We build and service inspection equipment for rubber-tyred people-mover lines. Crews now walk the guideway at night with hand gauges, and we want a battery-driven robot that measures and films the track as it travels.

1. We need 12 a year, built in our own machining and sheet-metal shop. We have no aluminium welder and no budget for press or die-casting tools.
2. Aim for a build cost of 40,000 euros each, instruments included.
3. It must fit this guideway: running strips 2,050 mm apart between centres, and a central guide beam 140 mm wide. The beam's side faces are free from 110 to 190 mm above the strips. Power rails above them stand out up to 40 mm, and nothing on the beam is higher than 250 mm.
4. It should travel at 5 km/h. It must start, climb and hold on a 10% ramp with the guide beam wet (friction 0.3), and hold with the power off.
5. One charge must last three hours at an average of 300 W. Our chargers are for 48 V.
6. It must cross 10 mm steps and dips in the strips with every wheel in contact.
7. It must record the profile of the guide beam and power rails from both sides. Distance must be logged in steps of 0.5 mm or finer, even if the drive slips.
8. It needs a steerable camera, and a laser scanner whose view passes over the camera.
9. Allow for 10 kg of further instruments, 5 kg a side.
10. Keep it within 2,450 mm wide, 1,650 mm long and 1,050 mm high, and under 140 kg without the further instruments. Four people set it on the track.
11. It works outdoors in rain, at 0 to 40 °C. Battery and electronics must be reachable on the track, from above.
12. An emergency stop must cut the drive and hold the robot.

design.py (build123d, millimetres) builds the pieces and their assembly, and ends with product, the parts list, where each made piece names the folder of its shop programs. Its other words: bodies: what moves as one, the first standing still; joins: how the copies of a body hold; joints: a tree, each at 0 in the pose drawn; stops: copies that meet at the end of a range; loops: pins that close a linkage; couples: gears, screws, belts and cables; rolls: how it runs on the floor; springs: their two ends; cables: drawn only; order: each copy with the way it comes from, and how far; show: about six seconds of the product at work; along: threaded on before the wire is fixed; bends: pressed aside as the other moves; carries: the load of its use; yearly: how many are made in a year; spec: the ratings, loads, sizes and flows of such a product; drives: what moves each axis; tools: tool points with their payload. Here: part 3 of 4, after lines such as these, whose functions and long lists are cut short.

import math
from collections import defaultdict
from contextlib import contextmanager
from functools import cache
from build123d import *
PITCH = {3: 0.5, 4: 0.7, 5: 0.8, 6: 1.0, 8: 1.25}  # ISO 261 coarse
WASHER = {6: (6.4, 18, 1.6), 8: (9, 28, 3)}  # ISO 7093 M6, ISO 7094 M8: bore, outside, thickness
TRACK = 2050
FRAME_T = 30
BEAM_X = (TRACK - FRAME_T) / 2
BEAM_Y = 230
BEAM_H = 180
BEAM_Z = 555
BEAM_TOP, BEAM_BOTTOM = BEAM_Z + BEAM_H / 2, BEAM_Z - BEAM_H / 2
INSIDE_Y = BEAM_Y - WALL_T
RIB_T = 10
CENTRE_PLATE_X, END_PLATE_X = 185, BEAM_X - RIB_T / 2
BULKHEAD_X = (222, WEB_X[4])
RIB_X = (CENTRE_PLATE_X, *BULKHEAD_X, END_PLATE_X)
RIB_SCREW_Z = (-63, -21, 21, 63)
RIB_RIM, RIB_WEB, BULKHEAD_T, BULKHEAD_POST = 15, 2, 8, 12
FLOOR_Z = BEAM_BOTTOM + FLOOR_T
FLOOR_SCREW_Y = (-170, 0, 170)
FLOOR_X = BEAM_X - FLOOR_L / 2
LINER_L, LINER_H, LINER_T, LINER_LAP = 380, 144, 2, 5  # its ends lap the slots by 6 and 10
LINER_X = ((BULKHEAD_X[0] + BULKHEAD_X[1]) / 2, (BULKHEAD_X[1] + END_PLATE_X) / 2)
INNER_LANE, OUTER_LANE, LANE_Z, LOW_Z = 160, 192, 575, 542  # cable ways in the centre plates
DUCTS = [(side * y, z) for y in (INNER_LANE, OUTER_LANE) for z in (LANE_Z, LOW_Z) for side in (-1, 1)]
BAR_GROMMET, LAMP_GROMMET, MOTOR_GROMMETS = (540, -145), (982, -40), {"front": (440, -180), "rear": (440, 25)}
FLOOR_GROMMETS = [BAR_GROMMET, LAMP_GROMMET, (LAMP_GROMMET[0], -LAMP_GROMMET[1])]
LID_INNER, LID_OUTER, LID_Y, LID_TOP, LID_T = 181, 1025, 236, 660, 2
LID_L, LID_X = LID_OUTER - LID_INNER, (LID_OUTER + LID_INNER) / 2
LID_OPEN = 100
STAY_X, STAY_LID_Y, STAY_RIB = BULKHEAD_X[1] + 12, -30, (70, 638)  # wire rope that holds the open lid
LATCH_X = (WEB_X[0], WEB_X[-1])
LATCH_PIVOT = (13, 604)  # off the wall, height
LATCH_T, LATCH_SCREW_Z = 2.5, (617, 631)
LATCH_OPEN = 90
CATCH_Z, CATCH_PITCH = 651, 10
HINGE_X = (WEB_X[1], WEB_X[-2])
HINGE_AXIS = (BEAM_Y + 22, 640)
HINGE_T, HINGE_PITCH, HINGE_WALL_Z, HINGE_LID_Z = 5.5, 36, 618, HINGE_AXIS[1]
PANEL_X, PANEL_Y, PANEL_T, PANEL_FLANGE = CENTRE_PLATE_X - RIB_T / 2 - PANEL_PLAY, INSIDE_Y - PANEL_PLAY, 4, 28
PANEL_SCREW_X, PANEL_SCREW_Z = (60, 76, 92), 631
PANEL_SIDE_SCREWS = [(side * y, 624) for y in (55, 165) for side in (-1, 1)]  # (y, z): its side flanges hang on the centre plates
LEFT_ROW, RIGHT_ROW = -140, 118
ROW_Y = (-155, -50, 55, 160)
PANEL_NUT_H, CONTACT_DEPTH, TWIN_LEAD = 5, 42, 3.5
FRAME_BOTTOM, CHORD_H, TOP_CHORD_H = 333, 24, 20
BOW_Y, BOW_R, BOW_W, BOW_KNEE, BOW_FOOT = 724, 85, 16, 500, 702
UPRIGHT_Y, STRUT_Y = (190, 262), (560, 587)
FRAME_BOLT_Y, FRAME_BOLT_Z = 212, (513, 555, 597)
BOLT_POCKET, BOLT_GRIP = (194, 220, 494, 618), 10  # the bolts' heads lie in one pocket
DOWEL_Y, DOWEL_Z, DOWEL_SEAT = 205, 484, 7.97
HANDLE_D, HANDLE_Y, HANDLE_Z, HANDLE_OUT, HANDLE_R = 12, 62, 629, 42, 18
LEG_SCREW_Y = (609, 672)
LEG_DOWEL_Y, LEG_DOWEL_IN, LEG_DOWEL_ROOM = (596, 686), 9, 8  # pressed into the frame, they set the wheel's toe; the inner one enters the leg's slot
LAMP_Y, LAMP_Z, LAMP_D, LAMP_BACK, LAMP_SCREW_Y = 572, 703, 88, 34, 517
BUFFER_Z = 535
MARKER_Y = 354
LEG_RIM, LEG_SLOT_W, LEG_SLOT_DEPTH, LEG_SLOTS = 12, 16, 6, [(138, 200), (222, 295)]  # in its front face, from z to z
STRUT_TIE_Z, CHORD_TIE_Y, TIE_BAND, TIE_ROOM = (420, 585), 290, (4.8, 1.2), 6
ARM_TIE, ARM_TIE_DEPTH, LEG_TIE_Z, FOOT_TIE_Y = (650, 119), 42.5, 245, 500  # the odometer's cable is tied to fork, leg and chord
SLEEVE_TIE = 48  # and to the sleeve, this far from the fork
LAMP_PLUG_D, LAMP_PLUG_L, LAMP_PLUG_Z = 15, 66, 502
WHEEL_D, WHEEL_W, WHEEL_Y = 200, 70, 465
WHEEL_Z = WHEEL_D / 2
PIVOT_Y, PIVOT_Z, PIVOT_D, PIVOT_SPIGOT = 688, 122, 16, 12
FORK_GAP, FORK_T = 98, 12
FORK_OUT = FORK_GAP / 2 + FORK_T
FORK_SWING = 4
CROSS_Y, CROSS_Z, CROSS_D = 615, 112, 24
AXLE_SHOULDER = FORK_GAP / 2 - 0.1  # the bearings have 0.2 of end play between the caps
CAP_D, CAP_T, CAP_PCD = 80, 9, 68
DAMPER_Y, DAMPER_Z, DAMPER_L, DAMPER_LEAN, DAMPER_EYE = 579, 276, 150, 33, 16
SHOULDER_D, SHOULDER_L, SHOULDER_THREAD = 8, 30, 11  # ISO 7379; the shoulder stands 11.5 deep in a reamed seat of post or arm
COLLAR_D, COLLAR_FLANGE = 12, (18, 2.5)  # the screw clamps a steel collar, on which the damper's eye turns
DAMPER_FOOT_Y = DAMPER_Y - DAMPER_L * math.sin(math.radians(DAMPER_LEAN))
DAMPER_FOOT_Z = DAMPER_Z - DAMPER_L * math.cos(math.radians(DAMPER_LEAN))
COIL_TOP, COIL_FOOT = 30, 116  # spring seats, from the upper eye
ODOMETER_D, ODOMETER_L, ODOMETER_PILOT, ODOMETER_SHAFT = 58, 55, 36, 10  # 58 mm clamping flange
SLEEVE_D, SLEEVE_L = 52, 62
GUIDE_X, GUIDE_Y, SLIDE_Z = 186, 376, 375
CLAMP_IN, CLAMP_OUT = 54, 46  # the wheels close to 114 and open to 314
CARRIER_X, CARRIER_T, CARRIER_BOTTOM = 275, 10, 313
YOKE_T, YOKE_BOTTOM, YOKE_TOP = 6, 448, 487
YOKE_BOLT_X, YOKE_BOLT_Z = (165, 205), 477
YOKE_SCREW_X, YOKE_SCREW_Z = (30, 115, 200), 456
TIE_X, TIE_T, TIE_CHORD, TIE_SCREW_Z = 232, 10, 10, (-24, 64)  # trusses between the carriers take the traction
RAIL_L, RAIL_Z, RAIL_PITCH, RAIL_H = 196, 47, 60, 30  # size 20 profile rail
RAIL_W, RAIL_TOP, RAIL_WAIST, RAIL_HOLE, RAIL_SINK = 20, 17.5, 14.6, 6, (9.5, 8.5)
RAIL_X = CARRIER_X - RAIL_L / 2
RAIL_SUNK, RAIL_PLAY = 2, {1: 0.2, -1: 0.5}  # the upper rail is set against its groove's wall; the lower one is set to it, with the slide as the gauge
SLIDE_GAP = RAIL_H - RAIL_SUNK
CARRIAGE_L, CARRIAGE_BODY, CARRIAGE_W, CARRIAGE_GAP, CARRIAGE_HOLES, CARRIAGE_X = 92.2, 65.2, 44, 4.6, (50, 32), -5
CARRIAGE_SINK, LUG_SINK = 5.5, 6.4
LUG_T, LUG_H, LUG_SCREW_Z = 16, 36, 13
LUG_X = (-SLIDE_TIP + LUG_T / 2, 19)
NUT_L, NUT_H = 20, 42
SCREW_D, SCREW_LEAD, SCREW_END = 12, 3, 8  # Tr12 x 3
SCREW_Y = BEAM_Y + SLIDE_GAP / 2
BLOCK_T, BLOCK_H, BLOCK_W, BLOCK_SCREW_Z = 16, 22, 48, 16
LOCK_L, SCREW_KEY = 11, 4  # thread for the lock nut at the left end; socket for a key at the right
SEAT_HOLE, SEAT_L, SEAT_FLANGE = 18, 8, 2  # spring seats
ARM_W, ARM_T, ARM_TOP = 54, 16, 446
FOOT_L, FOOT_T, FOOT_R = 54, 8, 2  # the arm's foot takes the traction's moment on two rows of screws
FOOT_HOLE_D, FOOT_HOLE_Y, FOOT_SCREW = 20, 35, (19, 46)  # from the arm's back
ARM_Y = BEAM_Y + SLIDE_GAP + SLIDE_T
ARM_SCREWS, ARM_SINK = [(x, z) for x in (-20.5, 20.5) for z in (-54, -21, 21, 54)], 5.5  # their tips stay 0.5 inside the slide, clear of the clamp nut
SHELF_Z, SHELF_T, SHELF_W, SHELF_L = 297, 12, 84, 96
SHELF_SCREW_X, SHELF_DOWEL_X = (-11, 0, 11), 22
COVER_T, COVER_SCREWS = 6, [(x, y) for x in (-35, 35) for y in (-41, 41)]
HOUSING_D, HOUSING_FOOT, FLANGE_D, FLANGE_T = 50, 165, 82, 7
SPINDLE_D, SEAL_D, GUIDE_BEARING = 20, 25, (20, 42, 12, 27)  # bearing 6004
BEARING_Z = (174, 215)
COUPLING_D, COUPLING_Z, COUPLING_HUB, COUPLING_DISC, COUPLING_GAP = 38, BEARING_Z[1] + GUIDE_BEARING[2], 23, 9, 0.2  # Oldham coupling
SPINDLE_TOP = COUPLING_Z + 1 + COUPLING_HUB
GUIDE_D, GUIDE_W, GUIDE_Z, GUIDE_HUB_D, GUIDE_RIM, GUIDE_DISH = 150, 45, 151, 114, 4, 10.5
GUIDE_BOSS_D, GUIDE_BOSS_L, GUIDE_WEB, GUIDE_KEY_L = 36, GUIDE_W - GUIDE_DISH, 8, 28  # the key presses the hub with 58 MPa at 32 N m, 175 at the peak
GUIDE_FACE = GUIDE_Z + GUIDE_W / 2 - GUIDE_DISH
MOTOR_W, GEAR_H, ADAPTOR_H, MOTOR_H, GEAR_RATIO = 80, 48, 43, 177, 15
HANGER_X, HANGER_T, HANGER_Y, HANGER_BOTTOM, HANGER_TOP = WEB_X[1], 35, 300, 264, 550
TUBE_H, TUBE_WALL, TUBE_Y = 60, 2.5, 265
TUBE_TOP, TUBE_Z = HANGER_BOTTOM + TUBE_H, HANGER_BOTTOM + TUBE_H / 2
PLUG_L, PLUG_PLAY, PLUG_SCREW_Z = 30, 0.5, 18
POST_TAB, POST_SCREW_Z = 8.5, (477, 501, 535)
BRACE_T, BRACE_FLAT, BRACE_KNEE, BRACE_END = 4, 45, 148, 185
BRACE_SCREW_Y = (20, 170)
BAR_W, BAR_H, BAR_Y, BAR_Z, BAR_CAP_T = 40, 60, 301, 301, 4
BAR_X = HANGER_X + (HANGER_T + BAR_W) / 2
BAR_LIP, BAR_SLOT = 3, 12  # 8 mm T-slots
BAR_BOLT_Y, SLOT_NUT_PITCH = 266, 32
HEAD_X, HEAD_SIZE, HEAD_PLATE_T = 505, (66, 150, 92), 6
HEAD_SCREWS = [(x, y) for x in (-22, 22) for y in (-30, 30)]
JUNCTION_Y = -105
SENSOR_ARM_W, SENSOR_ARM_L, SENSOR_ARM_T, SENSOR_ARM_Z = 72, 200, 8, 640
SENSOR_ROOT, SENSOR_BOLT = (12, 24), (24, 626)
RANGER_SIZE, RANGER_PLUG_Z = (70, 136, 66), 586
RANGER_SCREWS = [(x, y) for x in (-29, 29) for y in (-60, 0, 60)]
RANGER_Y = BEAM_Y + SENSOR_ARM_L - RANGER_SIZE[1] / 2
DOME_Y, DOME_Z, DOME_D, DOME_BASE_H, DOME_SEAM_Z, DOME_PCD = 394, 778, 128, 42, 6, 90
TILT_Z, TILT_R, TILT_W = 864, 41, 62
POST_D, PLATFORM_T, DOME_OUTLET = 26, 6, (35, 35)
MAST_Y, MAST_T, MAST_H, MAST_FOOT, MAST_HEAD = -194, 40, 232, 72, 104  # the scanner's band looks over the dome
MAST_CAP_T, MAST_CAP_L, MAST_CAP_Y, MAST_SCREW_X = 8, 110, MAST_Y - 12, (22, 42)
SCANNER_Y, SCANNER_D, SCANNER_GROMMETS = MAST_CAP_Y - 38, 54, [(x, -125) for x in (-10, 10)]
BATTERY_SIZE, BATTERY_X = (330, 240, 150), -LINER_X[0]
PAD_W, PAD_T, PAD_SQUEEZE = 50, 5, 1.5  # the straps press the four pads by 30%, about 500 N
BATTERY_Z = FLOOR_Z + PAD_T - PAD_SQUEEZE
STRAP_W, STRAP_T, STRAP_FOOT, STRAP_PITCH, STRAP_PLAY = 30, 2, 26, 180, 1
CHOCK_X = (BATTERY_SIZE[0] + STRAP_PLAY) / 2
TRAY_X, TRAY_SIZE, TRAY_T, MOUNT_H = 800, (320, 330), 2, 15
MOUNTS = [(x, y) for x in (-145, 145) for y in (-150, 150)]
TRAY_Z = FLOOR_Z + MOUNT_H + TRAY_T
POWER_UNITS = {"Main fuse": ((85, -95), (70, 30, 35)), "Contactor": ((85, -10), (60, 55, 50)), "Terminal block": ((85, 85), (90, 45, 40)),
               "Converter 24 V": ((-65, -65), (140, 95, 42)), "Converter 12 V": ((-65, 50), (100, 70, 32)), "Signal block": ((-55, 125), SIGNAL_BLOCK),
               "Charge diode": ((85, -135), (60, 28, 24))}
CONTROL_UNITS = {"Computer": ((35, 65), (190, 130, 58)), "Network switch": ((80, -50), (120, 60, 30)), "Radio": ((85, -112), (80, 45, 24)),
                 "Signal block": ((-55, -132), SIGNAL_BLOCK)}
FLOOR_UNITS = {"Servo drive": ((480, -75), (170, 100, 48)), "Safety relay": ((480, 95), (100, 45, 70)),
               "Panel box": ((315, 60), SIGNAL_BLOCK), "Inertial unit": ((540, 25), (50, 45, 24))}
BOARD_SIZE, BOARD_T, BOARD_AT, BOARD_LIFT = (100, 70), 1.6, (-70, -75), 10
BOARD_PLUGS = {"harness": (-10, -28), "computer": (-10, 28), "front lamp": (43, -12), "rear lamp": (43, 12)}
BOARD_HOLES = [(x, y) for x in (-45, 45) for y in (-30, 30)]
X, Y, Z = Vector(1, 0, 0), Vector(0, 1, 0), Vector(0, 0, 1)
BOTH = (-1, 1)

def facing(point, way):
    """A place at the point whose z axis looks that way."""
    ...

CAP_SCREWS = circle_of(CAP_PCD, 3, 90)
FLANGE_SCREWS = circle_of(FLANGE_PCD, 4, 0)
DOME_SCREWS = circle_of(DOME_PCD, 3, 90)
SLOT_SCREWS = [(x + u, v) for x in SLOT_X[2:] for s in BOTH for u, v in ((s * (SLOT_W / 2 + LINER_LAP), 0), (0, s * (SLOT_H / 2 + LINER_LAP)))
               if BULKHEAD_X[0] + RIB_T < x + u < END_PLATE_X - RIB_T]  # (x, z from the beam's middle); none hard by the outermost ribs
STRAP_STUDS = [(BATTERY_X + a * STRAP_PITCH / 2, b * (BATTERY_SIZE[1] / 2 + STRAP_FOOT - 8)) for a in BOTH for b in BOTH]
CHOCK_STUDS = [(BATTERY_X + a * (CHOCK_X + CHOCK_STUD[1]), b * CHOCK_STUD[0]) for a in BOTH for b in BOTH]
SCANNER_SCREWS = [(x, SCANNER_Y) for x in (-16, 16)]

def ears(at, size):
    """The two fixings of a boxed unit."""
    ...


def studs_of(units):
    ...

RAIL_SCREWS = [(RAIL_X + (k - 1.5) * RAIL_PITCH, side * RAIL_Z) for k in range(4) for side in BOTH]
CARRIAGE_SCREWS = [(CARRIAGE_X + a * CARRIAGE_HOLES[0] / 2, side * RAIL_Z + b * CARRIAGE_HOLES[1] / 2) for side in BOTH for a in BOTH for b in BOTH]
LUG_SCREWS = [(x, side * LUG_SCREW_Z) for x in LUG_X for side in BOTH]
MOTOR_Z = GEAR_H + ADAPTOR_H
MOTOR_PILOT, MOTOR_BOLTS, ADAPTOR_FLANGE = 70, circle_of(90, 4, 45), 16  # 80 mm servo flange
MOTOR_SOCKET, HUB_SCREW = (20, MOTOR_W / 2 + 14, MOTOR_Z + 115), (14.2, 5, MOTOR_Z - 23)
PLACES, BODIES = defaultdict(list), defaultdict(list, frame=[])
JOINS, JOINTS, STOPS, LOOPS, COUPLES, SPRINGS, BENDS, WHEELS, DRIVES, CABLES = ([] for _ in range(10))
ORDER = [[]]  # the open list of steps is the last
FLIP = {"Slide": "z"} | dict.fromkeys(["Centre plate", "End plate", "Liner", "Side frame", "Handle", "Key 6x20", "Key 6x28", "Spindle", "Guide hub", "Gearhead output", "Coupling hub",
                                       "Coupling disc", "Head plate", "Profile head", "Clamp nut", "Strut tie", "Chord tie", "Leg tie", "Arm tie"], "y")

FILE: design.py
class Site:
    """The front right quarter of the robot, or its mirror image at the left (side -1) or the rear (end -1)."""

    def __init__(self, side=1, end=1):
        self.side, self.end = side, end
        self.name = ("front " if end > 0 else "rear ") + ("right" if side > 0 else "left")

    def at(self, *point):
        x, y, z = Vector(*point)
        return [round(self.side * x, 3), round(self.end * y, 3), round(z, 3)]

    def copy(self, piece, place, body="frame"):
        plane = Plane(place if isinstance(place, Location) else Location(place))
        x_dir, z_dir = Vector(self.at(plane.x_dir.X * 1e6, plane.x_dir.Y * 1e6, plane.x_dir.Z * 1e6)), Vector(self.at(plane.z_dir * 1e6))
        flip = FLIP.get(piece, "x") if self.side != self.end else None
        PLACES[piece].append(Location(Plane(self.at(plane.origin), x_dir=-x_dir if flip == "x" else x_dir, z_dir=-z_dir if flip == "z" else z_dir)))
        name = f"{piece}-{len(PLACES[piece])}"
        BODIES[body].append(name)
        return name

    def step(self, copies, way, travel, **more):
        ORDER[-1].append({"put": copies, "from": self.at(way), "travel": travel, **more})
        return copies

    def put(self, piece, place, way, travel, body="frame"):
        return self.step([self.copy(piece, place, body)], way, travel)[0]

    def several(self, piece, places, way, travel, body="frame"):
        return self.step([self.copy(piece, place, body) for place in places], way, travel)

    def screws(self, piece, points, way, body="frame"):
        """Screws whose heads bear at these points and look that way."""
        return self.several(piece, [facing(point, way) for point in points], way, int(piece.rpartition("x")[2]) + 6, body)

    def unit(self, parts, way, travel):
        """The parts (piece, place, body) of one bought unit."""
        return self.step([self.copy(*part) for part in parts], way, travel)

    @contextmanager
    def group(self, name, way, travel):
        """What is put inside is built on the bench first."""
        ORDER.append([])
        yield
        steps = ORDER.pop()
        ORDER[-1].append({"group": name, "steps": steps})
        self.step(["@" + name], way, travel)

    def joint(self, name, kind, on, point, axis, span=None, **more):
        JOINTS.append({"name": name, "type": kind, "on": on, "moves": name, "at": self.at(point), "axis": list(axis), **({"range": span} if span else {}), **more})

    def bearing(self, size, place, way, travel, shaft, body, holder):
        """It is pressed on its shaft by the inner ring; the outer ring slides into its seat later."""
        inner, _ = self.unit([(f"Bearing {size} inner ring", place, body), (f"Bearing {size} outer ring", place, holder)], way, travel)
        JOINS.append([inner, shaft, "press"])

    def end_screw(self, size, point, way, body):
        """A button screw on a large washer that lies at the point."""
        self.put(f"Washer M{size}", facing(point, way), way, 20, body)
        self.screws(f"Button screw M{size}x20", [Vector(point) + way * WASHER[size][2]], way, body)

    def tie(self, piece, places, member, body="frame"):
        ties = [self.copy(piece, place, body) for place in places]
        ORDER[-1].append({"put": ties, "in_place": "tied"})  # they are closed later, over the cables
        JOINS.extend([tie, member, "tie"] for tie in ties)

    def grommets(self, piece, points, way, plate):
        for grommet in self.several(piece, [facing(point, way) for point in points], way, 12):
            JOINS.append([grommet, plate, "snap"])

    def nuts(self, size, points, way, body="frame"):
        """Lock nuts that bear at these points and look that way."""
        return self.several(f"Lock nut M{size}", [facing(point, way) for point in points], way, 15, body)

    def clinch(self, piece, points, way, sheet, body="frame"):
        """Self-clinching parts that stand out that way: nuts go in from that side, studs from the other."""
        for part in self.several(piece, [facing(point, way) for point in points], way if "nut" in piece else -way, 16, body):
            JOINS.append([part, sheet, "press"])


MIDDLE = Site()
SIDES, ENDS = [Site(-1, 1), Site(1, 1)], [Site(1, 1), Site(1, -1)]
CORNERS = [Site(side, end) for end in (1, -1) for side in BOTH]
HALF_TRACK = TRACK / 2


def build_beam():
    walls = [MIDDLE.put("Front wall", (0, -BEAM_Y, BEAM_Z), -Y, 50)]
    ribs = {}
    for site in SIDES:
        ribs[site.side] = [site.put(piece, (x, 0, BEAM_Z), Y, 50) for piece, x in zip(("Centre plate", "Bulkhead", "Bulkhead", "End plate"), RIB_X)]
    rib_screws = [(side * x, -BEAM_Y, BEAM_Z + z) for side in BOTH for x in RIB_X for z in RIB_SCREW_Z]
    MIDDLE.screws("Button screw M4x12", rib_screws, -Y)
    walls.append(MIDDLE.put("Rear wall", Location((0, BEAM_Y, BEAM_Z), (0, 0, 180)), Y, 50))
    ENDS[1].screws("Button screw M4x12", rib_screws, -Y)
    for end, plate in zip(ENDS, walls):
        end.grommets("Wall grommet", [(0, -BEAM_Y, RANGER_PLUG_Z)], -Y, plate)
    for site in CORNERS:
        y = LINER_T / 2 - INSIDE_Y
        site.several("Liner", [(LINER_X[0], y, BEAM_Z), Location((LINER_X[1], y, BEAM_Z), (0, 0, 180))], Z, BEAM_H)
        site.several("Liner screw", [facing((x, LINER_T - INSIDE_Y, BEAM_Z + z), Y) for x, z in SLOT_SCREWS], Y, 12)
    for site, piece, studs in zip(SIDES, ("Left floor", "Right floor"), (STRAP_STUDS + CHOCK_STUDS, studs_of(FLOOR_UNITS))):
        centre_plate = ribs[site.side][0]
        with site.group(piece.lower(), -Z, 30):
            sheet = MIDDLE.put(piece, (site.side * FLOOR_X, 0, BEAM_BOTTOM), -Z, 30)
            MIDDLE.clinch("Clinch stud", [(x, y, BEAM_BOTTOM) for x, y in studs], Z, sheet)
            site.clinch("Brace stud", [(HANGER_X, end * BRACE_SCREW_Y[0], FLOOR_Z) for end in BOTH], -Z, sheet)
        site.screws("Button screw M4x10", [(x, y, BEAM_BOTTOM) for x in RIB_X for y in FLOOR_SCREW_Y], -Z)
        site.grommets("Grommet", [(x, y, BEAM_BOTTOM) for x, y in FLOOR_GROMMETS + [*MOTOR_GROMMETS.values()] * (site.side > 0)], -Z, sheet)
        site.grommets("Grommet", [(CENTRE_PLATE_X - RIB_T / 2, y, z) for y, z in DUCTS], -X, centre_plate)
        with site.group(f"{site.name} side frame", X, 50):
            frame = site.put("Side frame", (HALF_TRACK, 0, FRAME_BOTTOM), X, 50)
            dowels = site.several("Dowel 8x24", [facing((BEAM_X - RIB_T, end * DOWEL_Y, DOWEL_Z), X) for end in BOTH], -X, 30)
            dowels = dowels + site.several("Dowel 5x16", [facing((HALF_TRACK, end * y, FRAME_BOTTOM + LEG_DOWEL_IN), -Z) for end in BOTH for y in LEG_DOWEL_Y], -Z, 20)
            JOINS.extend([dowel, frame, "press"] for dowel in dowels)
        site.screws("Socket screw M8x20", [(BEAM_X + BOLT_GRIP, end * FRAME_BOLT_Y, z) for end in BOTH for z in FRAME_BOLT_Z], X)
        site.put("Handle", (BEAM_X + FRAME_T, 0, HANDLE_Z), X, 20)
        site.screws("Socket screw M6x50", [(BEAM_X - RIB_T, end * HANDLE_Y, HANDLE_Z) for end in BOTH], -X)
        for half in (Site(site.side, end) for end in BOTH):
            chord = [CHORD_TIE_Y] + [FOOT_TIE_Y] * (half.name == "front left")
            half.tie("Strut tie", [(HALF_TRACK, -sum(STRUT_Y) / 2, z) for z in STRUT_TIE_Z], frame)
            half.tie("Chord tie", [facing((HALF_TRACK, -y, FRAME_BOTTOM + CHORD_H / 2), Y) for y in chord], frame)
        if site.side < 0:
            JOINS.append([site.put("Marker lamp", (HALF_TRACK, -MARKER_Y, BEAM_TOP), Z, 20), frame, "glue"])  # on its adhesive pad

def build_corner(site):
    fork, wheel, damper, stroke = (f"{site.name} {word}" for word in ("fork", "wheel", "damper", "stroke"))
    measures = site.name == "front left"

    def along(x, y, z, way=X):
        return facing((HALF_TRACK + x, -y, z), way)

    def at_axle(x, way=X):
        return along(x, WHEEL_Y, WHEEL_Z, way)

    leg = site.put("Leg", (HALF_TRACK, -PIVOT_Y, PIVOT_Z), -Z, 30)
    site.screws("Socket screw M8x40", [(HALF_TRACK, -y, FRAME_BOTTOM + CHORD_H) for y in LEG_SCREW_Y], Z)
    for s in BOTH:
        JOINS.append([site.put("Pivot bush", along(s * FRAME_T / 2, PIVOT_Y, PIVOT_Z, s * X), s * X, 20), leg, "press"])
    site.put("Damper post", along(-FRAME_T / 2, DAMPER_Y, DAMPER_Z, -X), -X, 20)
    site.screws("Socket screw M8x45", [(HALF_TRACK + FRAME_T / 2, -DAMPER_Y, DAMPER_Z)], X)
    site.put("Pivot pin", along(0, PIVOT_Y, PIVOT_Z), X, 100, fork)
    for s in BOTH:
        site.put("Pivot spacer", along(s * FORK_GAP / 2, PIVOT_Y, PIVOT_Z, -s * X), s * X, 50, fork)

    def fit_arm(s):
        return site.put("Fork arm", (HALF_TRACK + s * (FORK_OUT - FORK_T / 2), -WHEEL_Y, WHEEL_Z), s * X, 50, fork)

    def screw_arm(s):
        for size, y, z in ((6, PIVOT_Y, PIVOT_Z), (8, CROSS_Y, CROSS_Z)):
            site.end_screw(size, (HALF_TRACK + s * FORK_OUT, -y, z), s * X, fork)

    inner = fit_arm(-1)
    bar = site.put("Cross bar", along(0, CROSS_Y, CROSS_Z), X, 30, fork)
    screw_arm(-1)
    x = HALF_TRACK - FORK_OUT - DAMPER_EYE / 2
    eye = Location((x, -DAMPER_Y, DAMPER_Z), (DAMPER_LEAN, 0, 0))
    body, rod, rubber, coil = site.unit([("Damper body", eye, damper), ("Damper rod", eye, stroke), ("Bump rubber", eye, stroke), ("Damper spring", eye * Pos(0, 0, -COIL_FOOT), damper)], -X, 60)
    for y, z, holder in ((DAMPER_Y, DAMPER_Z, "frame"), (DAMPER_FOOT_Y, DAMPER_FOOT_Z, fork)):
        site.put("Damper collar", along(-FORK_OUT, y, z, -X), -X, 25, holder)
        site.put("Shoulder screw", along(SHOULDER_L - DAMPER_EYE - COLLAR_FLANGE[1] - FORK_OUT, y, z, -X), -X, 50, holder)
    site.put("Washer M6", along(-FORK_GAP / 2, DAMPER_FOOT_Y, DAMPER_FOOT_Z), X, 15, fork)
    site.nuts(6, [(HALF_TRACK - FORK_GAP / 2 + WASHER[6][2], -DAMPER_FOOT_Y, DAMPER_FOOT_Z)], X, fork)
    with site.group(wheel, X, 140):
        shaft = site.put("Odometer axle" if measures else "Axle", at_axle(0, -X), X, 20, wheel)
        with site.group(f"{wheel} casting", X, 110):
            centre = site.put("Wheel hub", at_axle(0, -X), X, 20, wheel)
            tread = site.put("Wheel tyre", at_axle(0), X, 80, wheel)
        JOINS.extend([[tread, centre, "overmould"], [centre, shaft, "press"]])
        for s in BOTH:
            site.bearing(6203, at_axle(s * AXLE_SHOULDER, s * X), s * X, 45, shaft, wheel, fork)
    outer = fit_arm(1)
    JOINS.extend([[bar, inner, "press"], [bar, outer, "press"]])
    screw_arm(1)
    for s in BOTH:
        sleeved = measures and s < 0
        if sleeved:
            coupling = site.put("Odometer coupling", at_axle(-FORK_OUT - 14, -X), -X, 20, wheel)
        cap = site.put("Odometer sleeve" if sleeved else "Bearing cap", at_axle(s * FORK_OUT, s * X), s * X, 55, fork)
        site.screws("Socket screw M4x20", [(HALF_TRACK + s * (FORK_OUT + CAP_T), u - WHEEL_Y, WHEEL_Z + v) for u, v in CAP_SCREWS], s * X, fork)
        if sleeved:
            face = at_axle(-FORK_OUT - SLEEVE_L, -X)
            parts = site.unit([("Odometer case", face, fork), ("Odometer cap", face * Pos(0, 0, ODOMETER_L), fork), ("Odometer shaft", face, wheel)], -X, 40)
            JOINS.extend([[coupling, shaft, "clamp"], [coupling, parts[2], "clamp"]])
            site.screws("Set screw M5x8", [(HALF_TRACK - FORK_OUT - SLEEVE_L + 6, -WHEEL_Y, WHEEL_Z + SLEEVE_D / 2)], Z, fork)
            site.tie("Sleeve tie", [Location((HALF_TRACK - FORK_OUT - SLEEVE_TIE, -WHEEL_Y, WHEEL_Z), (0, 90, 0))], cap, fork)
            site.tie("Arm tie", [along(FORK_T / 2 - FORK_OUT, *ARM_TIE, Y)], inner, fork)
            site.tie("Leg tie", [(HALF_TRACK, LEG_RIM / 2 - BOW_FOOT, LEG_TIE_Z)], leg)
    top, foot = Vector(x, -DAMPER_Y, DAMPER_Z), Vector(x, -DAMPER_FOOT_Y, DAMPER_FOOT_Z)
    down = (foot - top).normalized()
    site.joint(fork, "hinge", "frame", (HALF_TRACK, -PIVOT_Y, PIVOT_Z), X * site.end, [-FORK_SWING, FORK_SWING])
    site.joint(wheel, "hinge", fork, (HALF_TRACK, -WHEEL_Y, WHEEL_Z), X)
    site.joint(damper, "hinge", "frame", top, X)
    site.joint(stroke, "slide", damper, top + down * COIL_FOOT, (0, site.end * down.Y, down.Z))
    LOOPS.append({"between": [stroke, fork], "at": site.at(foot), "axis": [1, 0, 0]})
    STOPS.extend({"joint": fork, "at": s * FORK_SWING, "between": [body, rod]} for s in BOTH)
    SPRINGS.append({"copy": coil, "from": [damper, site.at(top + down * COIL_TOP)], "to": [stroke, site.at(top + down * COIL_FOOT)]})
    BENDS.append([rubber, body])
    WHEELS.append([wheel, tread])
    site.unit([("Lamp shell", (HALF_TRACK, -LAMP_Y, LAMP_Z))] + [(part, facing((HALF_TRACK, -LAMP_Y - 16, LAMP_Z), -Y)) for part in ("Lamp rim", "Lamp lens")], Z, 30)
    site.screws("Socket screw M5x12", [(HALF_TRACK + x, -LAMP_SCREW_Y, BEAM_TOP + 3) for x in (-7, 7)], Z)
    site.put("Lamp plug", (BEAM_X - LAMP_PLUG_D / 2, -sum(STRUT_Y) / 2, LAMP_PLUG_Z), -X, 20)
    site.put("Buffer", facing((HALF_TRACK, -BOW_Y, BUFFER_Z), -Y), -Y, 20)


def build_guide_wheel(site):
    clamp, driven, word = f"{site.name} clamp", site.side > 0, site.name.split()[0]
    wheel, motor = f"{word} traction" if driven else f"{site.name} idler", f"{word} rotor"

    def on_axis(z, x=0):
        return (GUIDE_X + x, -GUIDE_Y, z)

    def fit_coupling_hub(place, way):
        site.put("Coupling hub", place, way, 50, wheel)
        site.screws("Set screw M5x6", [(place * Pos(-SPINDLE_D / 2 - 6, 0, COUPLING_HUB / 2)).position], -X, wheel)

    with site.group(f"{site.name} arm", -Y, 30):
        arm = site.put("Wheel arm", (GUIDE_X, -ARM_Y, SLIDE_Z), Z, 20, clamp)
        for dowel in site.several("Dowel 5x16", [(GUIDE_X + s * SHELF_DOWEL_X, -ARM_Y - ARM_T / 2, SHELF_Z - 10) for s in BOTH], -Z, 20, clamp):
            JOINS.append([dowel, arm, "press"])
    site.screws("Socket screw M5x20", [(GUIDE_X + x, ARM_SINK - ARM_Y - ARM_T, SLIDE_Z + z) for x, z in ARM_SCREWS], -Y, clamp)
    face, disc = on_axis(SHELF_Z), SPINDLE_TOP + COUPLING_GAP + COUPLING_DISC / 2
    site.put("Wheel shelf", face, -Z, 30, clamp)
    site.screws("Socket screw M6x25", [(GUIDE_X + x, -ARM_Y - ARM_T / 2, SHELF_Z - SHELF_T) for x in SHELF_SCREW_X], -Z, clamp)
    site.screws("Socket screw M6x20", [(GUIDE_X + s * FOOT_SCREW[0], -ARM_Y - FOOT_SCREW[1], SHELF_Z + FOOT_T) for s in BOTH], Z, clamp)
    if driven:
        with site.group(f"{word} gearmotor", Z, 80):
            output, sun, *_ = site.unit([("Gearhead output", face, wheel), ("Gearhead input", face, motor), ("Gearhead case", face, clamp), ("Gearhead adaptor", face, clamp)], Z, 20)
            rotor, stator, *_ = site.unit([("Motor rotor", face, motor), *[(f"Motor {part}", face, clamp) for part in ("stator", "case", "brake", "encoder")]], Z, 50)
            site.screws("Socket screw M5x25", [(GUIDE_X + x, y - GUIDE_Y, SHELF_Z + MOTOR_Z - ADAPTOR_FLANGE) for x, y in MOTOR_BOLTS], -Z, clamp)
            site.put("Socket screw M5x16", facing(Vector(face) + (site.end * HUB_SCREW[0], *HUB_SCREW[1:]), Y), Y, 60, motor)
            fit_coupling_hub(facing(on_axis(2 * disc - SPINDLE_TOP + COUPLING_HUB), -Z), -Z)
        site.joint(motor, "hinge", clamp, on_axis(SHELF_Z + MOTOR_Z), Z)
        JOINS.append([sun, rotor, "clamp"])
        COUPLES.append({"follows": motor, "drive": wheel, "ratio": GEAR_RATIO, "between": [sun, output], "unit": True})
        DRIVES.append({"joint": wheel, "by": [stator, rotor], "rated": 32, "peak": 96, "speed": 1200, "brake": True})  # 2.39 N m x 15 x 0.9; 200 rpm is 1.57 m/s
    else:
        site.put("Idler cover", face, Z, 20, clamp)
        site.screws("Button screw M4x16", [(GUIDE_X + x, y - GUIDE_Y, SHELF_Z + COVER_T) for x, y in COVER_SCREWS], Z, clamp)
    with site.group(f"{site.name} cartridge", -Z, 80):
        shaft = site.put("Spindle", on_axis(GUIDE_FACE), Z, 20, wheel)
        site.bearing(6004, on_axis(BEARING_Z[0]), -Z, 70, shaft, wheel, clamp)
        site.put("Bearing spacer", on_axis(BEARING_Z[0] + GUIDE_BEARING[2]), Z, 80, clamp)
        site.bearing(6004, on_axis(BEARING_Z[1]), Z, 70, shaft, wheel, clamp)
        if driven:
            site.put("Key 6x20", on_axis(SPINDLE_TOP - COUPLING_HUB / 2, SPINDLE_D / 2 - 3.5), X, 12, wheel)
            fit_coupling_hub(Location(on_axis(SPINDLE_TOP - COUPLING_HUB)), Z)
            site.put("Coupling disc", on_axis(disc), Z, 20, wheel)
        with site.group(f"{site.name} housing", -Z, 180):
            housing = site.put("Spindle housing", on_axis(SHELF_Z - SHELF_T), -Z, 20, clamp)
            JOINS.append([site.put("Shaft seal", on_axis(HOUSING_FOOT + 1), -Z, 20, clamp), housing, "press"])
        site.put("Bearing sleeve", on_axis(COUPLING_Z), Z, 80, clamp)
    site.screws("Socket screw M6x30" if driven else "Socket screw M6x25", [(GUIDE_X + x, y - GUIDE_Y, SHELF_Z - SHELF_T - FLANGE_T) for x, y in FLANGE_SCREWS], -Z, clamp)
    site.put("Seal sleeve", on_axis(GUIDE_FACE), -Z, 60, wheel)
    site.put("Key 6x28", on_axis(GUIDE_FACE + (1 - GUIDE_BOSS_L) / 2, SPINDLE_D / 2 - 3.5), X, 12, wheel)
    with site.group(f"{site.name} guide wheel", -Z, 50):
        centre = site.put("Guide hub", on_axis(GUIDE_Z), Z, 20, wheel)
        JOINS.append([site.put("Guide tyre", on_axis(GUIDE_Z), Z, 60, wheel), centre, "overmould"])
    site.end_screw(8, on_axis(GUIDE_FACE - GUIDE_BOSS_L), -Z, wheel)
    site.joint(wheel, "hinge", clamp, on_axis(BEARING_Z[0]), Z)


def build_guide_unit(end):
    """One screw with a right and a left thread moves both nuts; each nut pushes its slide inward through a spring."""
    word, halves = end.name.split()[0], [Site(side, end.end) for side in BOTH]
    screw_body, lock, back = f"{word} clamp screw", f"{word} lock nut", BEAM_Y + SLIDE_GAP

    def on_screw(x, way=X):
        return facing((x, -SCREW_Y, SLIDE_Z), way)

    with end.group(f"{word} guide unit", -Y, 60):
        end.put("Carrier", (0, -BEAM_Y, SLIDE_Z), Y, 20)
        end.put("Yoke", (0, -BEAM_Y, BEAM_BOTTOM), -Y, 20)
        end.screws("Socket screw M5x16", [(side * x, -BEAM_Y - YOKE_T, YOKE_SCREW_Z) for side in BOTH for x in YOKE_SCREW_X], -Y)
        for site in halves:
            rows, foot = (SLIDE_Z - RAIL_Z, SLIDE_Z + RAIL_Z), RAIL_SUNK - BEAM_Y
            site.several("Rail", [facing((RAIL_X, foot, z), -Y) for z in rows], -Y, 30)
            site.screws("Socket screw M5x20", [(x, foot - RAIL_TOP + RAIL_SINK[1], SLIDE_Z + z) for x, z in RAIL_SCREWS], -Y)
            site.several("Carriage", [facing((GUIDE_X + CARRIAGE_X, foot, z), -Y) for z in rows], X, 150, f"{site.name} clamp")
        if end.end > 0:
            for site in SIDES:
                site.put("Carrier tie", (TIE_X, 0, SLIDE_Z), Y, 20)
                site.screws("Socket screw M5x16", [(TIE_X, 5.5 - BEAM_Y, SLIDE_Z + z) for z in TIE_SCREW_Z], -Y)
    end.screws("Socket screw M6x20", [(side * x, -BEAM_Y - YOKE_T, YOKE_BOLT_Z) for side in BOTH for x in YOKE_BOLT_X], -Y)
    end.nuts(6, [(side * x, -INSIDE_Y, YOKE_BOLT_Z) for side in BOTH for x in YOKE_BOLT_X], Y)
    if end.end < 0:
        end.screws("Socket screw M5x16", [(side * TIE_X, 5.5 - BEAM_Y, SLIDE_Z + z) for side in BOTH for z in TIE_SCREW_Z], -Y)
    ends = {}
    with end.group(f"{word} screw set", -Y, 50):
        rod = end.put("Clamp screw", on_screw(0), X, 20, screw_body)
        grip = end.put("Clamp grip", on_screw(0), X, 300, screw_body)
        JOINS.append([end.put("Grip pin", facing((0, -SCREW_Y, SLIDE_Z - 10), Z), Z, 30, screw_body), grip, "press"])
        for site in halves:
            clamp = f"{site.name} clamp"
            seat = on_screw(GUIDE_X + LUG_X[0] + LUG_T / 2 + SEAT_FLANGE)
            with site.group(f"{site.name} seat", X, 240):
                inner = site.put("Spring lug", (GUIDE_X + LUG_X[0], -SCREW_Y, SLIDE_Z), X, 20, clamp)
                JOINS.append([site.put("Spring seat", seat, X, 20, clamp), inner, "press"])
            site.put("Clamp spring", seat, X, 210, clamp)
            nut = site.put("Clamp nut", (GUIDE_X + LUG_X[1] - (LUG_T + NUT_L) / 2, -SCREW_Y, SLIDE_Z), X, 110, clamp)
            outer = site.put("Spring lug", (GUIDE_X + LUG_X[1], -SCREW_Y, SLIDE_Z), X, 90, clamp)
            with site.group(f"{site.name} block", X, 25):
                block = site.put("Screw block", (CARRIER_X - BLOCK_T / 2, -SCREW_Y, SLIDE_Z), X, 20)
                JOINS.append([site.put("Screw bush", on_screw(CARRIER_X - BLOCK_T, -X), -X, 15), block, "press"])
            ends[site.side] = (inner, outer, block)
            site.joint(clamp, "slide", "frame", (GUIDE_X, -back, SLIDE_Z), -X * site.side, [-CLAMP_OUT, CLAMP_IN])
            COUPLES.append({"follows": clamp, "drive": screw_body, "ratio": SCREW_LEAD / 360, "between": [nut, rod], "unit": True})
        lock_nut = end.put("Flange nut", on_screw(-CARRIER_X, -X), -X, 15, lock)
    end.joint(screw_body, "hinge", "frame", (0, -SCREW_Y, SLIDE_Z), X, [-CLAMP_OUT * 360 / SCREW_LEAD, CLAMP_IN * 360 / SCREW_LEAD], after={lock: 360}, holds_by=[lock_nut, ends[-1][2]])
    end.joint(lock, "screw", screw_body, (-CARRIER_X, -SCREW_Y, SLIDE_Z), -X, [0, 360 * LOCK_L / PITCH[SCREW_END]], pitch=PITCH[SCREW_END], comes_out=True)
    for site in halves:
        clamp, (inner, outer, block) = f"{site.name} clamp", ends[site.side]
        STOPS.extend([{"joint": clamp, "at": CLAMP_IN, "between": [inner, grip]}, {"joint": clamp, "at": -CLAMP_OUT, "between": [outer, block]}])
        site.screws("Socket screw M5x30", [(CARRIER_X - BLOCK_T / 2, -BEAM_Y - BLOCK_H, SLIDE_Z + s * BLOCK_SCREW_Z) for s in BOTH], -Y)
        site.put("Slide", (GUIDE_X, -back, SLIDE_Z), -Y, 20, clamp)
        site.screws("Socket screw M5x10", [(GUIDE_X + x, CARRIAGE_SINK - ARM_Y, SLIDE_Z + z) for x, z in CARRIAGE_SCREWS], -Y, clamp)
        site.screws("Socket screw M4x12", [(GUIDE_X + x, LUG_SINK - ARM_Y, SLIDE_Z + z) for x, z in LUG_SCREWS], -Y, clamp)
        build_guide_wheel(site)


def build_hanger(site):
    halves, top = [Site(site.side, end) for end in BOTH], BAR_Z + BAR_H / 2
    with site.group(f"{site.name} hanger", -Z, 120):
        tube = site.put("Hanger tube", (HANGER_X, 0, TUBE_Z), Z, 20)
        site.put("Hanger brace", (HANGER_X, 0, TUBE_TOP), Z, 20)
        for rivet in site.several("Blind rivet", [(HANGER_X, end * BRACE_SCREW_Y[1], TUBE_TOP + BRACE_T) for end in BOTH], Z, 16):
            JOINS.append([rivet, tube, "stake"])
        for half in halves:
            with half.group(f"{half.name} post", -Y, 50):
                half.put("Hanger post", (HANGER_X, -BEAM_Y, BEAM_BOTTOM), -Y, 20)
                half.put("Tube plug", (HANGER_X, -TUBE_Y, TUBE_Z), Y, 20)
                half.screws("Socket screw M6x40", [(HANGER_X, PLUG_L - TUBE_Y, TUBE_Z + s * PLUG_SCREW_Z) for s in BOTH], Y)
        with site.group(f"{site.name} bar", X, 30):
            site.put("Sensor bar", (BAR_X, 0, BAR_Z), X, 20)
            site.put("Slot nut", (BAR_X, 0, top - BAR_LIP), -Y, 340)
            site.put("Slot nut", (BAR_X, JUNCTION_Y, top - BAR_LIP), -Y, 240)
            for half in halves:
                half.put("Slot nut", Location((BAR_X - BAR_W / 2 + BAR_LIP, -BAR_BOLT_Y, BAR_Z), (0, -90, 0)), -Y, 70)
                half.put("Bar cap", facing((BAR_X, -BAR_Y, BAR_Z), -Y), -Y, 20)
                half.screws("Black screw M5x12", [(BAR_X, -BAR_Y - BAR_CAP_T, BAR_Z)], -Y)
        site.screws("Socket screw M6x45", [(HANGER_X - HANGER_T / 2, end * BAR_BOLT_Y + s * SLOT_NUT_PITCH / 2, BAR_Z) for end in BOTH for s in BOTH], -X)
        site.put("Head plate", (BAR_X, 0, top), Z, 20)
        site.screws("Socket screw M6x16", [(BAR_X, s * SLOT_NUT_PITCH / 2, top + HEAD_PLATE_T) for s in BOTH], Z)
        site.put("Profile head", (HEAD_X, 0, top), -Z, 20)
        site.screws("Socket screw M5x12", [(HEAD_X + x, y, top + HEAD_PLATE_T) for x, y in HEAD_SCREWS], Z)
        site.put("Junction box", (BAR_X, JUNCTION_Y, top), Z, 20)
        site.screws("Socket screw M6x16", [(BAR_X, JUNCTION_Y + s * SLOT_NUT_PITCH / 2, top + 6) for s in BOTH], Z)
    for half in halves:
        half.screws("Socket screw M5x20", [(HANGER_X, -BEAM_Y - POST_TAB, z) for z in POST_SCREW_Z], -Y)
        half.nuts(5, [(HANGER_X, -INSIDE_Y, z) for z in POST_SCREW_Z], Y)
    site.nuts(5, [(HANGER_X, end * BRACE_SCREW_Y[0], BEAM_BOTTOM - BRACE_T) for end in BOTH], -Z)


PLUGS = defaultdict(list)  # the face of each boxed unit's plug


def fit_units(units, x, z, way=Z):
    for piece, (spot, size) in units.items():
        at = (x + spot[0], spot[1])
        MIDDLE.put(piece, facing((*at, z), way), way, 20)
        MIDDLE.nuts(4, [(*ear, z + 2 * way.Z) for ear in ears(at, size)], way)
        PLUGS[piece].append(Vector(*at, z) + way * (size[2] + 8))


def build_bays():
    board = Vector(TRAY_X + BOARD_AT[0], BOARD_AT[1], TRAY_Z)
    for site, piece, units in zip(SIDES, ("Power tray", "Control tray"), (POWER_UNITS, CONTROL_UNITS)):
        x = site.side * TRAY_X
        MIDDLE.several("Rubber mount", [(x + u, v, FLOOR_Z) for u, v in MOUNTS], Z, 20)
        MIDDLE.nuts(4, [(x + u, v, BEAM_BOTTOM) for u, v in MOUNTS], -Z)
        with site.group(piece.lower(), Z, 180):
            sheet = MIDDLE.put(piece, (x, 0, TRAY_Z), Z, 20)
            MIDDLE.clinch("Clinch stud", [(x + u, v, TRAY_Z - TRAY_T) for u, v in studs_of(units)], Z, sheet)
            if units is CONTROL_UNITS:
                MIDDLE.clinch("Standoff", [board + (u, v, -TRAY_T) for u, v in BOARD_HOLES], Z, sheet)
        MIDDLE.nuts(4, [(x + u, v, TRAY_Z) for u, v in MOUNTS], Z)
        fit_units(units, x, TRAY_Z)
    fit_units(FLOOR_UNITS, 0, FLOOR_Z)
    MIDDLE.put("Trigger board", board + Z * BOARD_LIFT, Z, 20)
    MIDDLE.screws("Button screw M3x6", [board + (x, y, BOARD_LIFT + BOARD_T) for x, y in BOARD_HOLES], Z)
    PLUGS["Trigger board"].append(board + Z * (BOARD_LIFT + BOARD_T))
    for side in BOTH:
        MIDDLE.put("Battery chock", Location((BATTERY_X + side * CHOCK_X, 0, FLOOR_Z), (0, 0, -90 * side)), Z, 180)
    MIDDLE.nuts(4, [(x, y, FLOOR_Z + STRAP_T) for x, y in CHOCK_STUDS], Z)
    for pad in MIDDLE.several("Battery pad", [(BATTERY_X + a * STRAP_PITCH / 2, b * (BATTERY_SIZE[1] - PAD_W) / 2, FLOOR_Z) for a in BOTH for b in BOTH], Z, 180):
        JOINS.append([pad, "Left floor-1", "glue"])  # self-adhesive
    MIDDLE.put("Battery", (BATTERY_X, 0, BATTERY_Z), Z, 180)
    MIDDLE.several("Battery strap", [(BATTERY_X + s * STRAP_PITCH / 2, 0, FLOOR_Z) for s in BOTH], Z, 180)
    MIDDLE.nuts(4, [(x, y, FLOOR_Z + STRAP_T) for x, y in STRAP_STUDS], Z)


def build_panel():
    under, head = BEAM_TOP - PANEL_T, BEAM_TOP + MAST_H
    rows = {LEFT_ROW: ("Green button", "Green button", "Stop button", "Isolator"), RIGHT_ROW: ("Steel button", "Steel button", "Charge socket", "Beacon")}
    with MIDDLE.group("panel", Z, 70):
        panel = MIDDLE.put("Panel", (0, 0, BEAM_TOP), Z, 20)
        for end in ENDS:
            end.clinch("Clinch nut M4", [(s * x, PANEL_T - PANEL_Y, PANEL_SCREW_Z) for s in BOTH for x in PANEL_SCREW_X], Y, panel)
        for site in SIDES:
            site.clinch("Clinch nut M4", [(PANEL_X - PANEL_T, y, z) for y, z in PANEL_SIDE_SCREWS], -X, panel)
        MIDDLE.step([MIDDLE.copy(piece, (x, y, BEAM_TOP)) for x, row in rows.items() for piece, y in zip(row, ROW_Y)], Z, 50)
        MIDDLE.several("Panel nut", [facing((x, y, under), -Z) for x in rows for y in ROW_Y], -Z, 50)
        cups = [("Twin housing" if piece in ("Isolator", "Charge socket") else "Contact housing", (x, y, under - PANEL_NUT_H)) for x, row in rows.items() for piece, y in zip(row, ROW_Y)]
        MIDDLE.step([MIDDLE.copy(*cup) for cup in cups], -Z, 50)
        MIDDLE.grommets("Wall grommet", [(x, y, BEAM_TOP) for x, y in SCANNER_GROMMETS], Z, panel)
        MIDDLE.put("Mast", (0, MAST_Y, BEAM_TOP), Z, 20)
        MIDDLE.screws("Socket screw M6x16", [(s * MAST_SCREW_X[0], MAST_Y, under) for s in BOTH], -Z)
        with MIDDLE.group("mast head", Z, 20):
            MIDDLE.put("Mast head", (0, MAST_CAP_Y, head), Z, 20)
            MIDDLE.unit([(f"Scanner {part}", (0, SCANNER_Y, head + MAST_CAP_T)) for part in ("base", "band", "cap")], Z, 20)
            MIDDLE.screws("Button screw M4x16", [(x, y, head) for x, y in SCANNER_SCREWS], -Z)
        MIDDLE.screws("Socket screw M5x16", [(s * MAST_SCREW_X[1], MAST_CAP_Y, head + MAST_CAP_T) for s in BOTH], Z)
    for end in ENDS:
        end.put("Wall shim", facing((0, -PANEL_Y, BEAM_TOP), -Y), Z, 40)
        end.screws("Button screw M4x12", [(s * x, -BEAM_Y, PANEL_SCREW_Z) for s in BOTH for x in PANEL_SCREW_X], -Y)
    for site in SIDES:
        site.put("Side shim", facing((PANEL_X, 0, BEAM_TOP), X), Z, 40)
        screws = [site.copy("Button screw M4x10", facing((CENTRE_PLATE_X - RIB_T / 2 + RIB_WEB, y, z), X)) for y, z in PANEL_SIDE_SCREWS]
        ORDER[-1].append({"put": screws, "path": [site.at(X * 20), site.at(Z * 60)]})


def build_sensor_arm(end):
    under = SENSOR_ARM_Z - SENSOR_ARM_T
    with end.group(f"{end.name} sensor arm", -Y, 30):
        end.put("Sensor arm", (0, -BEAM_Y, SENSOR_ARM_Z), Z, 20)
        if end.end > 0:
            end.put("Camera post", (0, -DOME_Y, SENSOR_ARM_Z), Z, 20)
            end.screws("Sunk screw M8x25", [(0, -DOME_Y, under)], -Z)
    end.screws("Socket screw M5x30", [(s * SENSOR_BOLT[0], -BEAM_Y - SENSOR_ROOT[0], SENSOR_BOLT[1]) for s in BOTH], -Y)
    end.nuts(5, [(s * SENSOR_BOLT[0], PANEL_T - PANEL_Y, SENSOR_BOLT[1]) for s in BOTH], Y)
    end.unit([("Ranger case", (0, -RANGER_Y, under)), ("Ranger window", (0, 2 - RANGER_Y - RANGER_SIZE[1] / 2, under - RANGER_SIZE[2] / 2))], -Z, 20)
    end.screws("Button screw M4x16", [(x, y - RANGER_Y, SENSOR_ARM_Z) for x, y in RANGER_SCREWS], Z)


def build_dome():
    foot, axis = (0, -DOME_Y, DOME_Z), (0, -DOME_Y, TILT_Z)
    MIDDLE.put("Camera platform", foot, Z, 20)
    MIDDLE.screws("Sunk screw M8x20", [foot], Z)
    base, yoke, head, _ = MIDDLE.unit([("Dome base", foot), ("Dome yoke", foot, "pan"), ("Dome head", axis, "tilt"),
                                       ("Dome lens", facing((0, 9 - DOME_Y - TILT_R, TILT_Z), -Y), "tilt")], Z, 20)
    MIDDLE.screws("Button screw M4x12", [(x, y - DOME_Y, DOME_Z - PLATFORM_T) for x, y in DOME_SCREWS], -Z)
    MIDDLE.joint("pan", "hinge", "frame", (0, -DOME_Y, DOME_Z + DOME_BASE_H), Z, [-185, 185])
    MIDDLE.joint("tilt", "hinge", "pan", axis, -X, [-10, 80])
    DRIVES.append({"joint": "pan", "by": [base, yoke], "rated": 0.3, "peak": 0.5, "speed": 60})
    DRIVES.append({"joint": "tilt", "by": [yoke, head], "rated": 0.2, "peak": 0.3, "speed": 40})


def build_lid(site):
    word = site.name.split()[1]
    lid, hinges, latches = f"{word} lid", [], {}
    anchor = Vector(BULKHEAD_X[1] + BULKHEAD_T / 2, *STAY_RIB)
    site.put("Stay eye", Location(Plane(anchor, x_dir=-Y, z_dir=X)), X, 15)
    site.screws("Button screw M4x10", [anchor + X], X)
    with site.group(lid, Z, 60):
        sheet = MIDDLE.put(f"{word.title()} lid", (site.side * LID_X, 0, LID_TOP), Z, 20, lid)
        site.clinch("Clinch nut M3", [(x + s * CATCH_PITCH / 2, LID_T - LID_Y, CATCH_Z) for x in LATCH_X for s in BOTH], Y, sheet, lid)
        site.clinch("Clinch nut M4", [(x + s * HINGE_PITCH / 2, LID_Y - LID_T, HINGE_LID_Z) for x in HINGE_X for s in BOTH], -Y, sheet, lid)
        site.clinch("Lid stud", [(STAY_X, STAY_LID_Y, LID_TOP)], -Z, sheet, lid)
        site.put("Stay eye", Location((STAY_X, STAY_LID_Y, LID_TOP - LID_T), (0, 180, 0)), -Z, 15, lid)
        site.nuts(4, [(STAY_X, STAY_LID_Y, LID_TOP - LID_T - 1)], -Z, lid)
        JOINS.append([site.put("Lid gasket", ((CENTRE_PLATE_X + END_PLATE_X) / 2 + 2, 0, LID_TOP - LID_T), -Z, 40, lid), sheet, "glue"])
        catches = site.several("Latch catch", [(x, -LID_Y, CATCH_Z) for x in LATCH_X], -Y, 20, lid)
        site.screws("Button screw M3x6", [(x + s * CATCH_PITCH / 2, -LID_Y - 2, CATCH_Z) for x in LATCH_X for s in BOTH], -Y, lid)
    for x in HINGE_X:
        hinges.append(site.unit([("Hinge base", (x, *HINGE_AXIS)), ("Hinge leaf", (x, *HINGE_AXIS), lid)], Y, 30))
    site.screws("Button screw M4x10", [(x + s * HINGE_PITCH / 2, BEAM_Y + HINGE_T, HINGE_WALL_Z) for x in HINGE_X for s in BOTH], Y)
    site.screws("Button screw M4x10", [(x + s * HINGE_PITCH / 2, LID_Y + HINGE_T, HINGE_LID_Z) for x in HINGE_X for s in BOTH], Y, lid)
    for x, which, catch in zip(LATCH_X, ("inner", "outer"), catches):
        latch, pivot = f"{word} {which} latch", (x, -BEAM_Y - LATCH_PIVOT[0], LATCH_PIVOT[1])
        base, lever = site.unit([("Latch base", pivot), ("Latch lever", pivot, latch)], -Y, 30)
        site.screws("Button screw M4x8", [(x, -BEAM_Y - LATCH_T, z) for z in LATCH_SCREW_Z], -Y)
        site.joint(latch, "hinge", "frame", pivot, X, [0, LATCH_OPEN], holds_by=[lever, catch])
        STOPS.append({"joint": latch, "at": LATCH_OPEN, "between": [lever, base]})
        latches[latch] = LATCH_OPEN
    site.joint(lid, "hinge", "frame", (LID_X, *HINGE_AXIS), -X, [0, LID_OPEN], after=latches, holds_by=hinges[0])
    STOPS.append({"joint": lid, "at": LID_OPEN, "between": hinges[0]})  # the wire rope goes taut here and takes a push off the hinges


build_beam()
for corner in CORNERS:
    build_corner(corner)
for one_end in ENDS:
    build_guide_unit(one_end)
for one_side in SIDES:
    build_hanger(one_side)
build_panel()
build_bays()
for one_end in ENDS:
    build_sensor_arm(one_end)
build_dome()
for one_side in SIDES:
    build_lid(one_side)


# ================================================================ cables
def cable(d, *corners, site=MIDDLE, rides=(None, 0), finish="black rubber"):
    """A run through the corners, bent at 3.4 diameters; rides: the body that carries its first corners, and how many."""
    corners, through = [Vector(corner) for corner in corners], []
    ways = [(b - a).normalized() for a, b in zip(corners, corners[1:])]
    for k, corner in enumerate(corners):
        before, after = ways[max(k - 1, 0)], ways[min(k, len(ways) - 1)]
        reach = 3.4 * d * math.tan(math.radians(before.get_angle(after)) / 2)
        for point, way in [(corner - before * reach, before), (corner + after * reach, after)][reach < 0.01:]:
            through.append([rides[0] if k < rides[1] else "frame", site.at(point), site.at(way)])
    CABLES.append({"d": d, "finish": finish, "through": through})


def plug(piece, x=0, copy=0):
    return PLUGS[piece][copy] + X * x


def over(point, z):
    return Vector(point.X, point.Y, z)


def arch(d, start, end, z, *between, **more):
    """From plug to plug at the height z, by way of the (x, y) between."""
    cable(d, start, over(start, z), *[(x, y, z) for x, y in between], over(end, z), end, **more)


def board_plug(name):
    return plug("Trigger board") + Vector(BOARD_PLUGS[name])


LEFT_BLOCK, RIGHT_BLOCK = range(2)
SWITCH_PORTS = {"left head": -33, "scanner": -26, "panel box": -19, "supply": -12, "computer": -5, "radio": 2, "right head": 10, "dome": 26}
DRIVE_PORTS = {"supply": -46, "front encoder": -35, "rear encoder": -24, "safety": -14, "front motor": 2, "rear motor": 20, "CAN": 38}


def port(name):
    return plug("Network switch", SWITCH_PORTS[name])


def drive_port(name):
    return plug("Servo drive", DRIVE_PORTS[name])


def contacts(row, k, y=0):
    return Vector(row, ROW_Y[k] + y, BEAM_TOP - CONTACT_DEPTH)

def wire_power():
    socket = Vector(BATTERY_X - BATTERY_SIZE[0] / 2 - 14, -60, BATTERY_Z + BATTERY_SIZE[2] - 40)
    for y, end, finish in ((-8, plug("Main fuse", 14), "red rubber"), (8, plug("Terminal block", 23), "black rubber")):
        cable(6, socket + Y * y, socket + (-50, y, 0), over(end, socket.Z + 12 * (y > 0)), end, finish=finish)
    for y, end, z in ((-TWIN_LEAD, plug("Main fuse", -6), 612), (TWIN_LEAD, plug("Terminal block", 14), 568)):
        foot = contacts(LEFT_ROW, 3, y)
        cable(6, foot, over(foot, LOW_Z), (-520, foot.Y, LOW_Z), (-640, foot.Y, z), (end.X, foot.Y, z), over(end, z), end, finish="red rubber")
    foot = contacts(RIGHT_ROW, 2, -TWIN_LEAD)
    cable(6, foot, over(foot, 530), (-100, -INNER_LANE, 560), (-140, -INNER_LANE, LANE_Z), (-640, -INNER_LANE, LANE_Z), over(plug("Charge diode", 12), LANE_Z), plug("Charge diode", 12), finish="red rubber")
    arch(4, plug("Charge diode", -4), plug("Main fuse", -15), 545, finish="red rubber")
    arch(4, plug("Charge diode", -14), plug("Terminal block", -17), 600, (-745, -60))
    arch(8, plug("Terminal block", 3), plug("Contactor", 12), 572)
    arch(6, plug("Terminal block", -8), plug("Converter 24 V", 30), 590, (-790, 40))
    arch(5, plug("Terminal block", -25), plug("Converter 12 V", 20), 555)
    arch(6, plug("Converter 24 V", -30), plug("Signal block", -35, LEFT_BLOCK), 556)
    arch(5, plug("Converter 12 V", -10), plug("Signal block", -20, LEFT_BLOCK), 550)
    start, end = plug("Contactor", -12), drive_port("supply")
    cable(9, start, over(start, LANE_Z), (-785, -60, LANE_Z), (-765, -OUTER_LANE, LOW_Z), (250, -OUTER_LANE, LOW_Z), (290, -OUTER_LANE + 20, 557), (350, -75, 557), over(end, 557), end)
    start, end = plug("Contactor"), plug("Safety relay", -28)
    cable(4, start, over(start, 558), (start.X, -40, 558), (-660, -40, 558), (-650, OUTER_LANE - 5, 548), (-560, OUTER_LANE - 5, LANE_Z), (330, OUTER_LANE - 5, LANE_Z), (400, 185, 562), over(end, 562), end)
    arch(8, plug("Signal block", 20, LEFT_BLOCK), plug("Signal block", -35, RIGHT_BLOCK), LANE_Z, (-835, OUTER_LANE + 3), (650, OUTER_LANE + 3), (650, -132))
    arch(8, plug("Signal block", 34, LEFT_BLOCK), plug("Signal block", -26, RIGHT_BLOCK), LOW_Z + 3, (-770, OUTER_LANE), (680, OUTER_LANE - 7))


def wire_control():
    for x, end, z in ((10, plug("Computer", -30), 614), (20, port("supply"), 556), (35, plug("Radio", -15), 536)):
        arch(5, plug("Signal block", x, RIGHT_BLOCK), end, z)
    arch(4, plug("Signal block", -3, RIGHT_BLOCK), plug("Safety relay", 24), 587, (690, 95))
    arch(4, plug("Signal block", 3, RIGHT_BLOCK), board_plug("harness"), 532)
    arch(4, board_plug("computer"), plug("Computer", -38), 570, (760, -47))
    arch(5, plug("Computer", 30), port("computer"), 570)
    arch(5, port("radio"), plug("Radio", 10), 545)
    arch(5, plug("Computer", -46), drive_port("CAN"), 615, (680, -75))
    arch(4, plug("Safety relay", 6), drive_port("safety"), 566)


def wire_panel():
    def down(row, k, z=LANE_Z - 3):
        return [contacts(row, k), over(contacts(row, k), z)]

    ranger = RANGER_Y - RANGER_SIZE[1] / 2 - 12
    # The panel box's seven inputs share one grommet: first corners, x of the corner before the grommet, y and z off the grommet's middle
    inputs = [([*down(RIGHT_ROW, 0), (156, -110, LANE_Z - 3)], 156, -5, -3), (down(LEFT_ROW, 0), 157, -5, 3),
              ([*down(RIGHT_ROW, 1, LANE_Z - 6), (149, -10, LANE_Z - 6)], 149, 0, -6), (down(LEFT_ROW, 1), 150, 0, 0),
              ([(0, -ranger, RANGER_PLUG_Z), (0, 100, RANGER_PLUG_Z)], 150, 0, 6), (down(RIGHT_ROW, 3), 142, 5, -3),
              ([(0, ranger, RANGER_PLUG_Z), (0, 176, RANGER_PLUG_Z)], 150, 5, 3)]
    for k, (start, x, y, z) in enumerate(inputs):
        y, z, end = INNER_LANE + y, LANE_Z + z, plug("Panel box", 8 * k - 32)
        cable(5, *start, (x, y, z), (end.X, y, z), over(end, z), end)
    for start, y, x in ((contacts(LEFT_ROW, 2), INNER_LANE + 4, -8), (contacts(RIGHT_ROW, 2, TWIN_LEAD), INNER_LANE - 4, -18)):  # stop button; pilot contact
        end = plug("Safety relay", x)
        cable(5, start, over(start, LOW_Z), (start.X + 25, y, LOW_Z), (380, y, LOW_Z), (end.X, y - 20, 566), over(end, 566), end)
    for start, x, y, z, end in ((plug("Panel box", 24), 410, 4, 620, plug("Signal block", -10, RIGHT_BLOCK)), (plug("Panel box", 32), 410, -4, 596, port("panel box")),
                                (plug("Inertial unit"), 540, 0, 608, plug("Computer", -54))):
        arch(5, start, end, z, (x, INNER_LANE + y), (end.X, INNER_LANE + y))
    for (x, y), lift, end in zip(SCANNER_GROMMETS, (-3, 3), (port("scanner"), plug("Signal block", 28, RIGHT_BLOCK))):
        start, lane = Vector(x, SCANNER_Y + SCANNER_D / 2 - 2, BEAM_TOP + MAST_H + MAST_CAP_T + 12), (3 - INNER_LANE, LOW_Z + lift)
        cable(5, start, (x, y - 20, start.Z), (x, y - 20, 780), (x, y, 700), (x, y, lane[1]), (x + 60, *lane), (640, *lane), (end.X - 60, lane[0], 572), over(end, 572), end)
    dome, end = Vector(DOME_OUTLET[0], DOME_OUTLET[1] - DOME_Y, DOME_Z), port("dome")
    cable(14, dome, over(dome, 738), (84, -305, 680), (48, -290, LANE_Z), (48, -INNER_LANE - 10, LANE_Z), (270, 3 - INNER_LANE, LANE_Z), (350, -INNER_LANE, 618), (end.X, -INNER_LANE, 618), over(end, 618), end)


def wire_motor(site):
    x, y, z = Vector(MOTOR_SOCKET) + (0, -GUIDE_Y, SHELF_Z)
    word, front = site.name.split()[0], site.end > 0
    rides = (f"{site.name} clamp", 2)
    grommet, end, high = Vector(site.at(*MOTOR_GROMMETS[word], FLOOR_Z)), Vector(site.at(drive_port(f"{word} motor"))), 580 if front else 590
    under = [] if front else [(grommet.X, -150, 390)]
    cable(15, (GUIDE_X + x, y, z), (GUIDE_X + x, y + 54, z), (300, -266, 452), (345, -190, 393), *under, over(grommet, 390), over(grommet, high), over(end, high), end, site=site, rides=rides)
    end, duct = Vector(site.at(drive_port(f"{word} encoder"))), (-OUTER_LANE - 4.3, LOW_Z - 2)
    inside = ([(108, -280, LANE_Z), (120, -OUTER_LANE, LANE_Z), (360, -OUTER_LANE, LANE_Z)] if front else
              [(116, *duct), (270, *duct), (320, -185, 510), (370, -90, 510), (390, -30, LANE_Z)])
    cable(9, (GUIDE_X - x, y, z), (GUIDE_X - x, y + 34, z), (88, y + 34, z), *inside, over(end, LANE_Z), end, site=site, rides=rides)
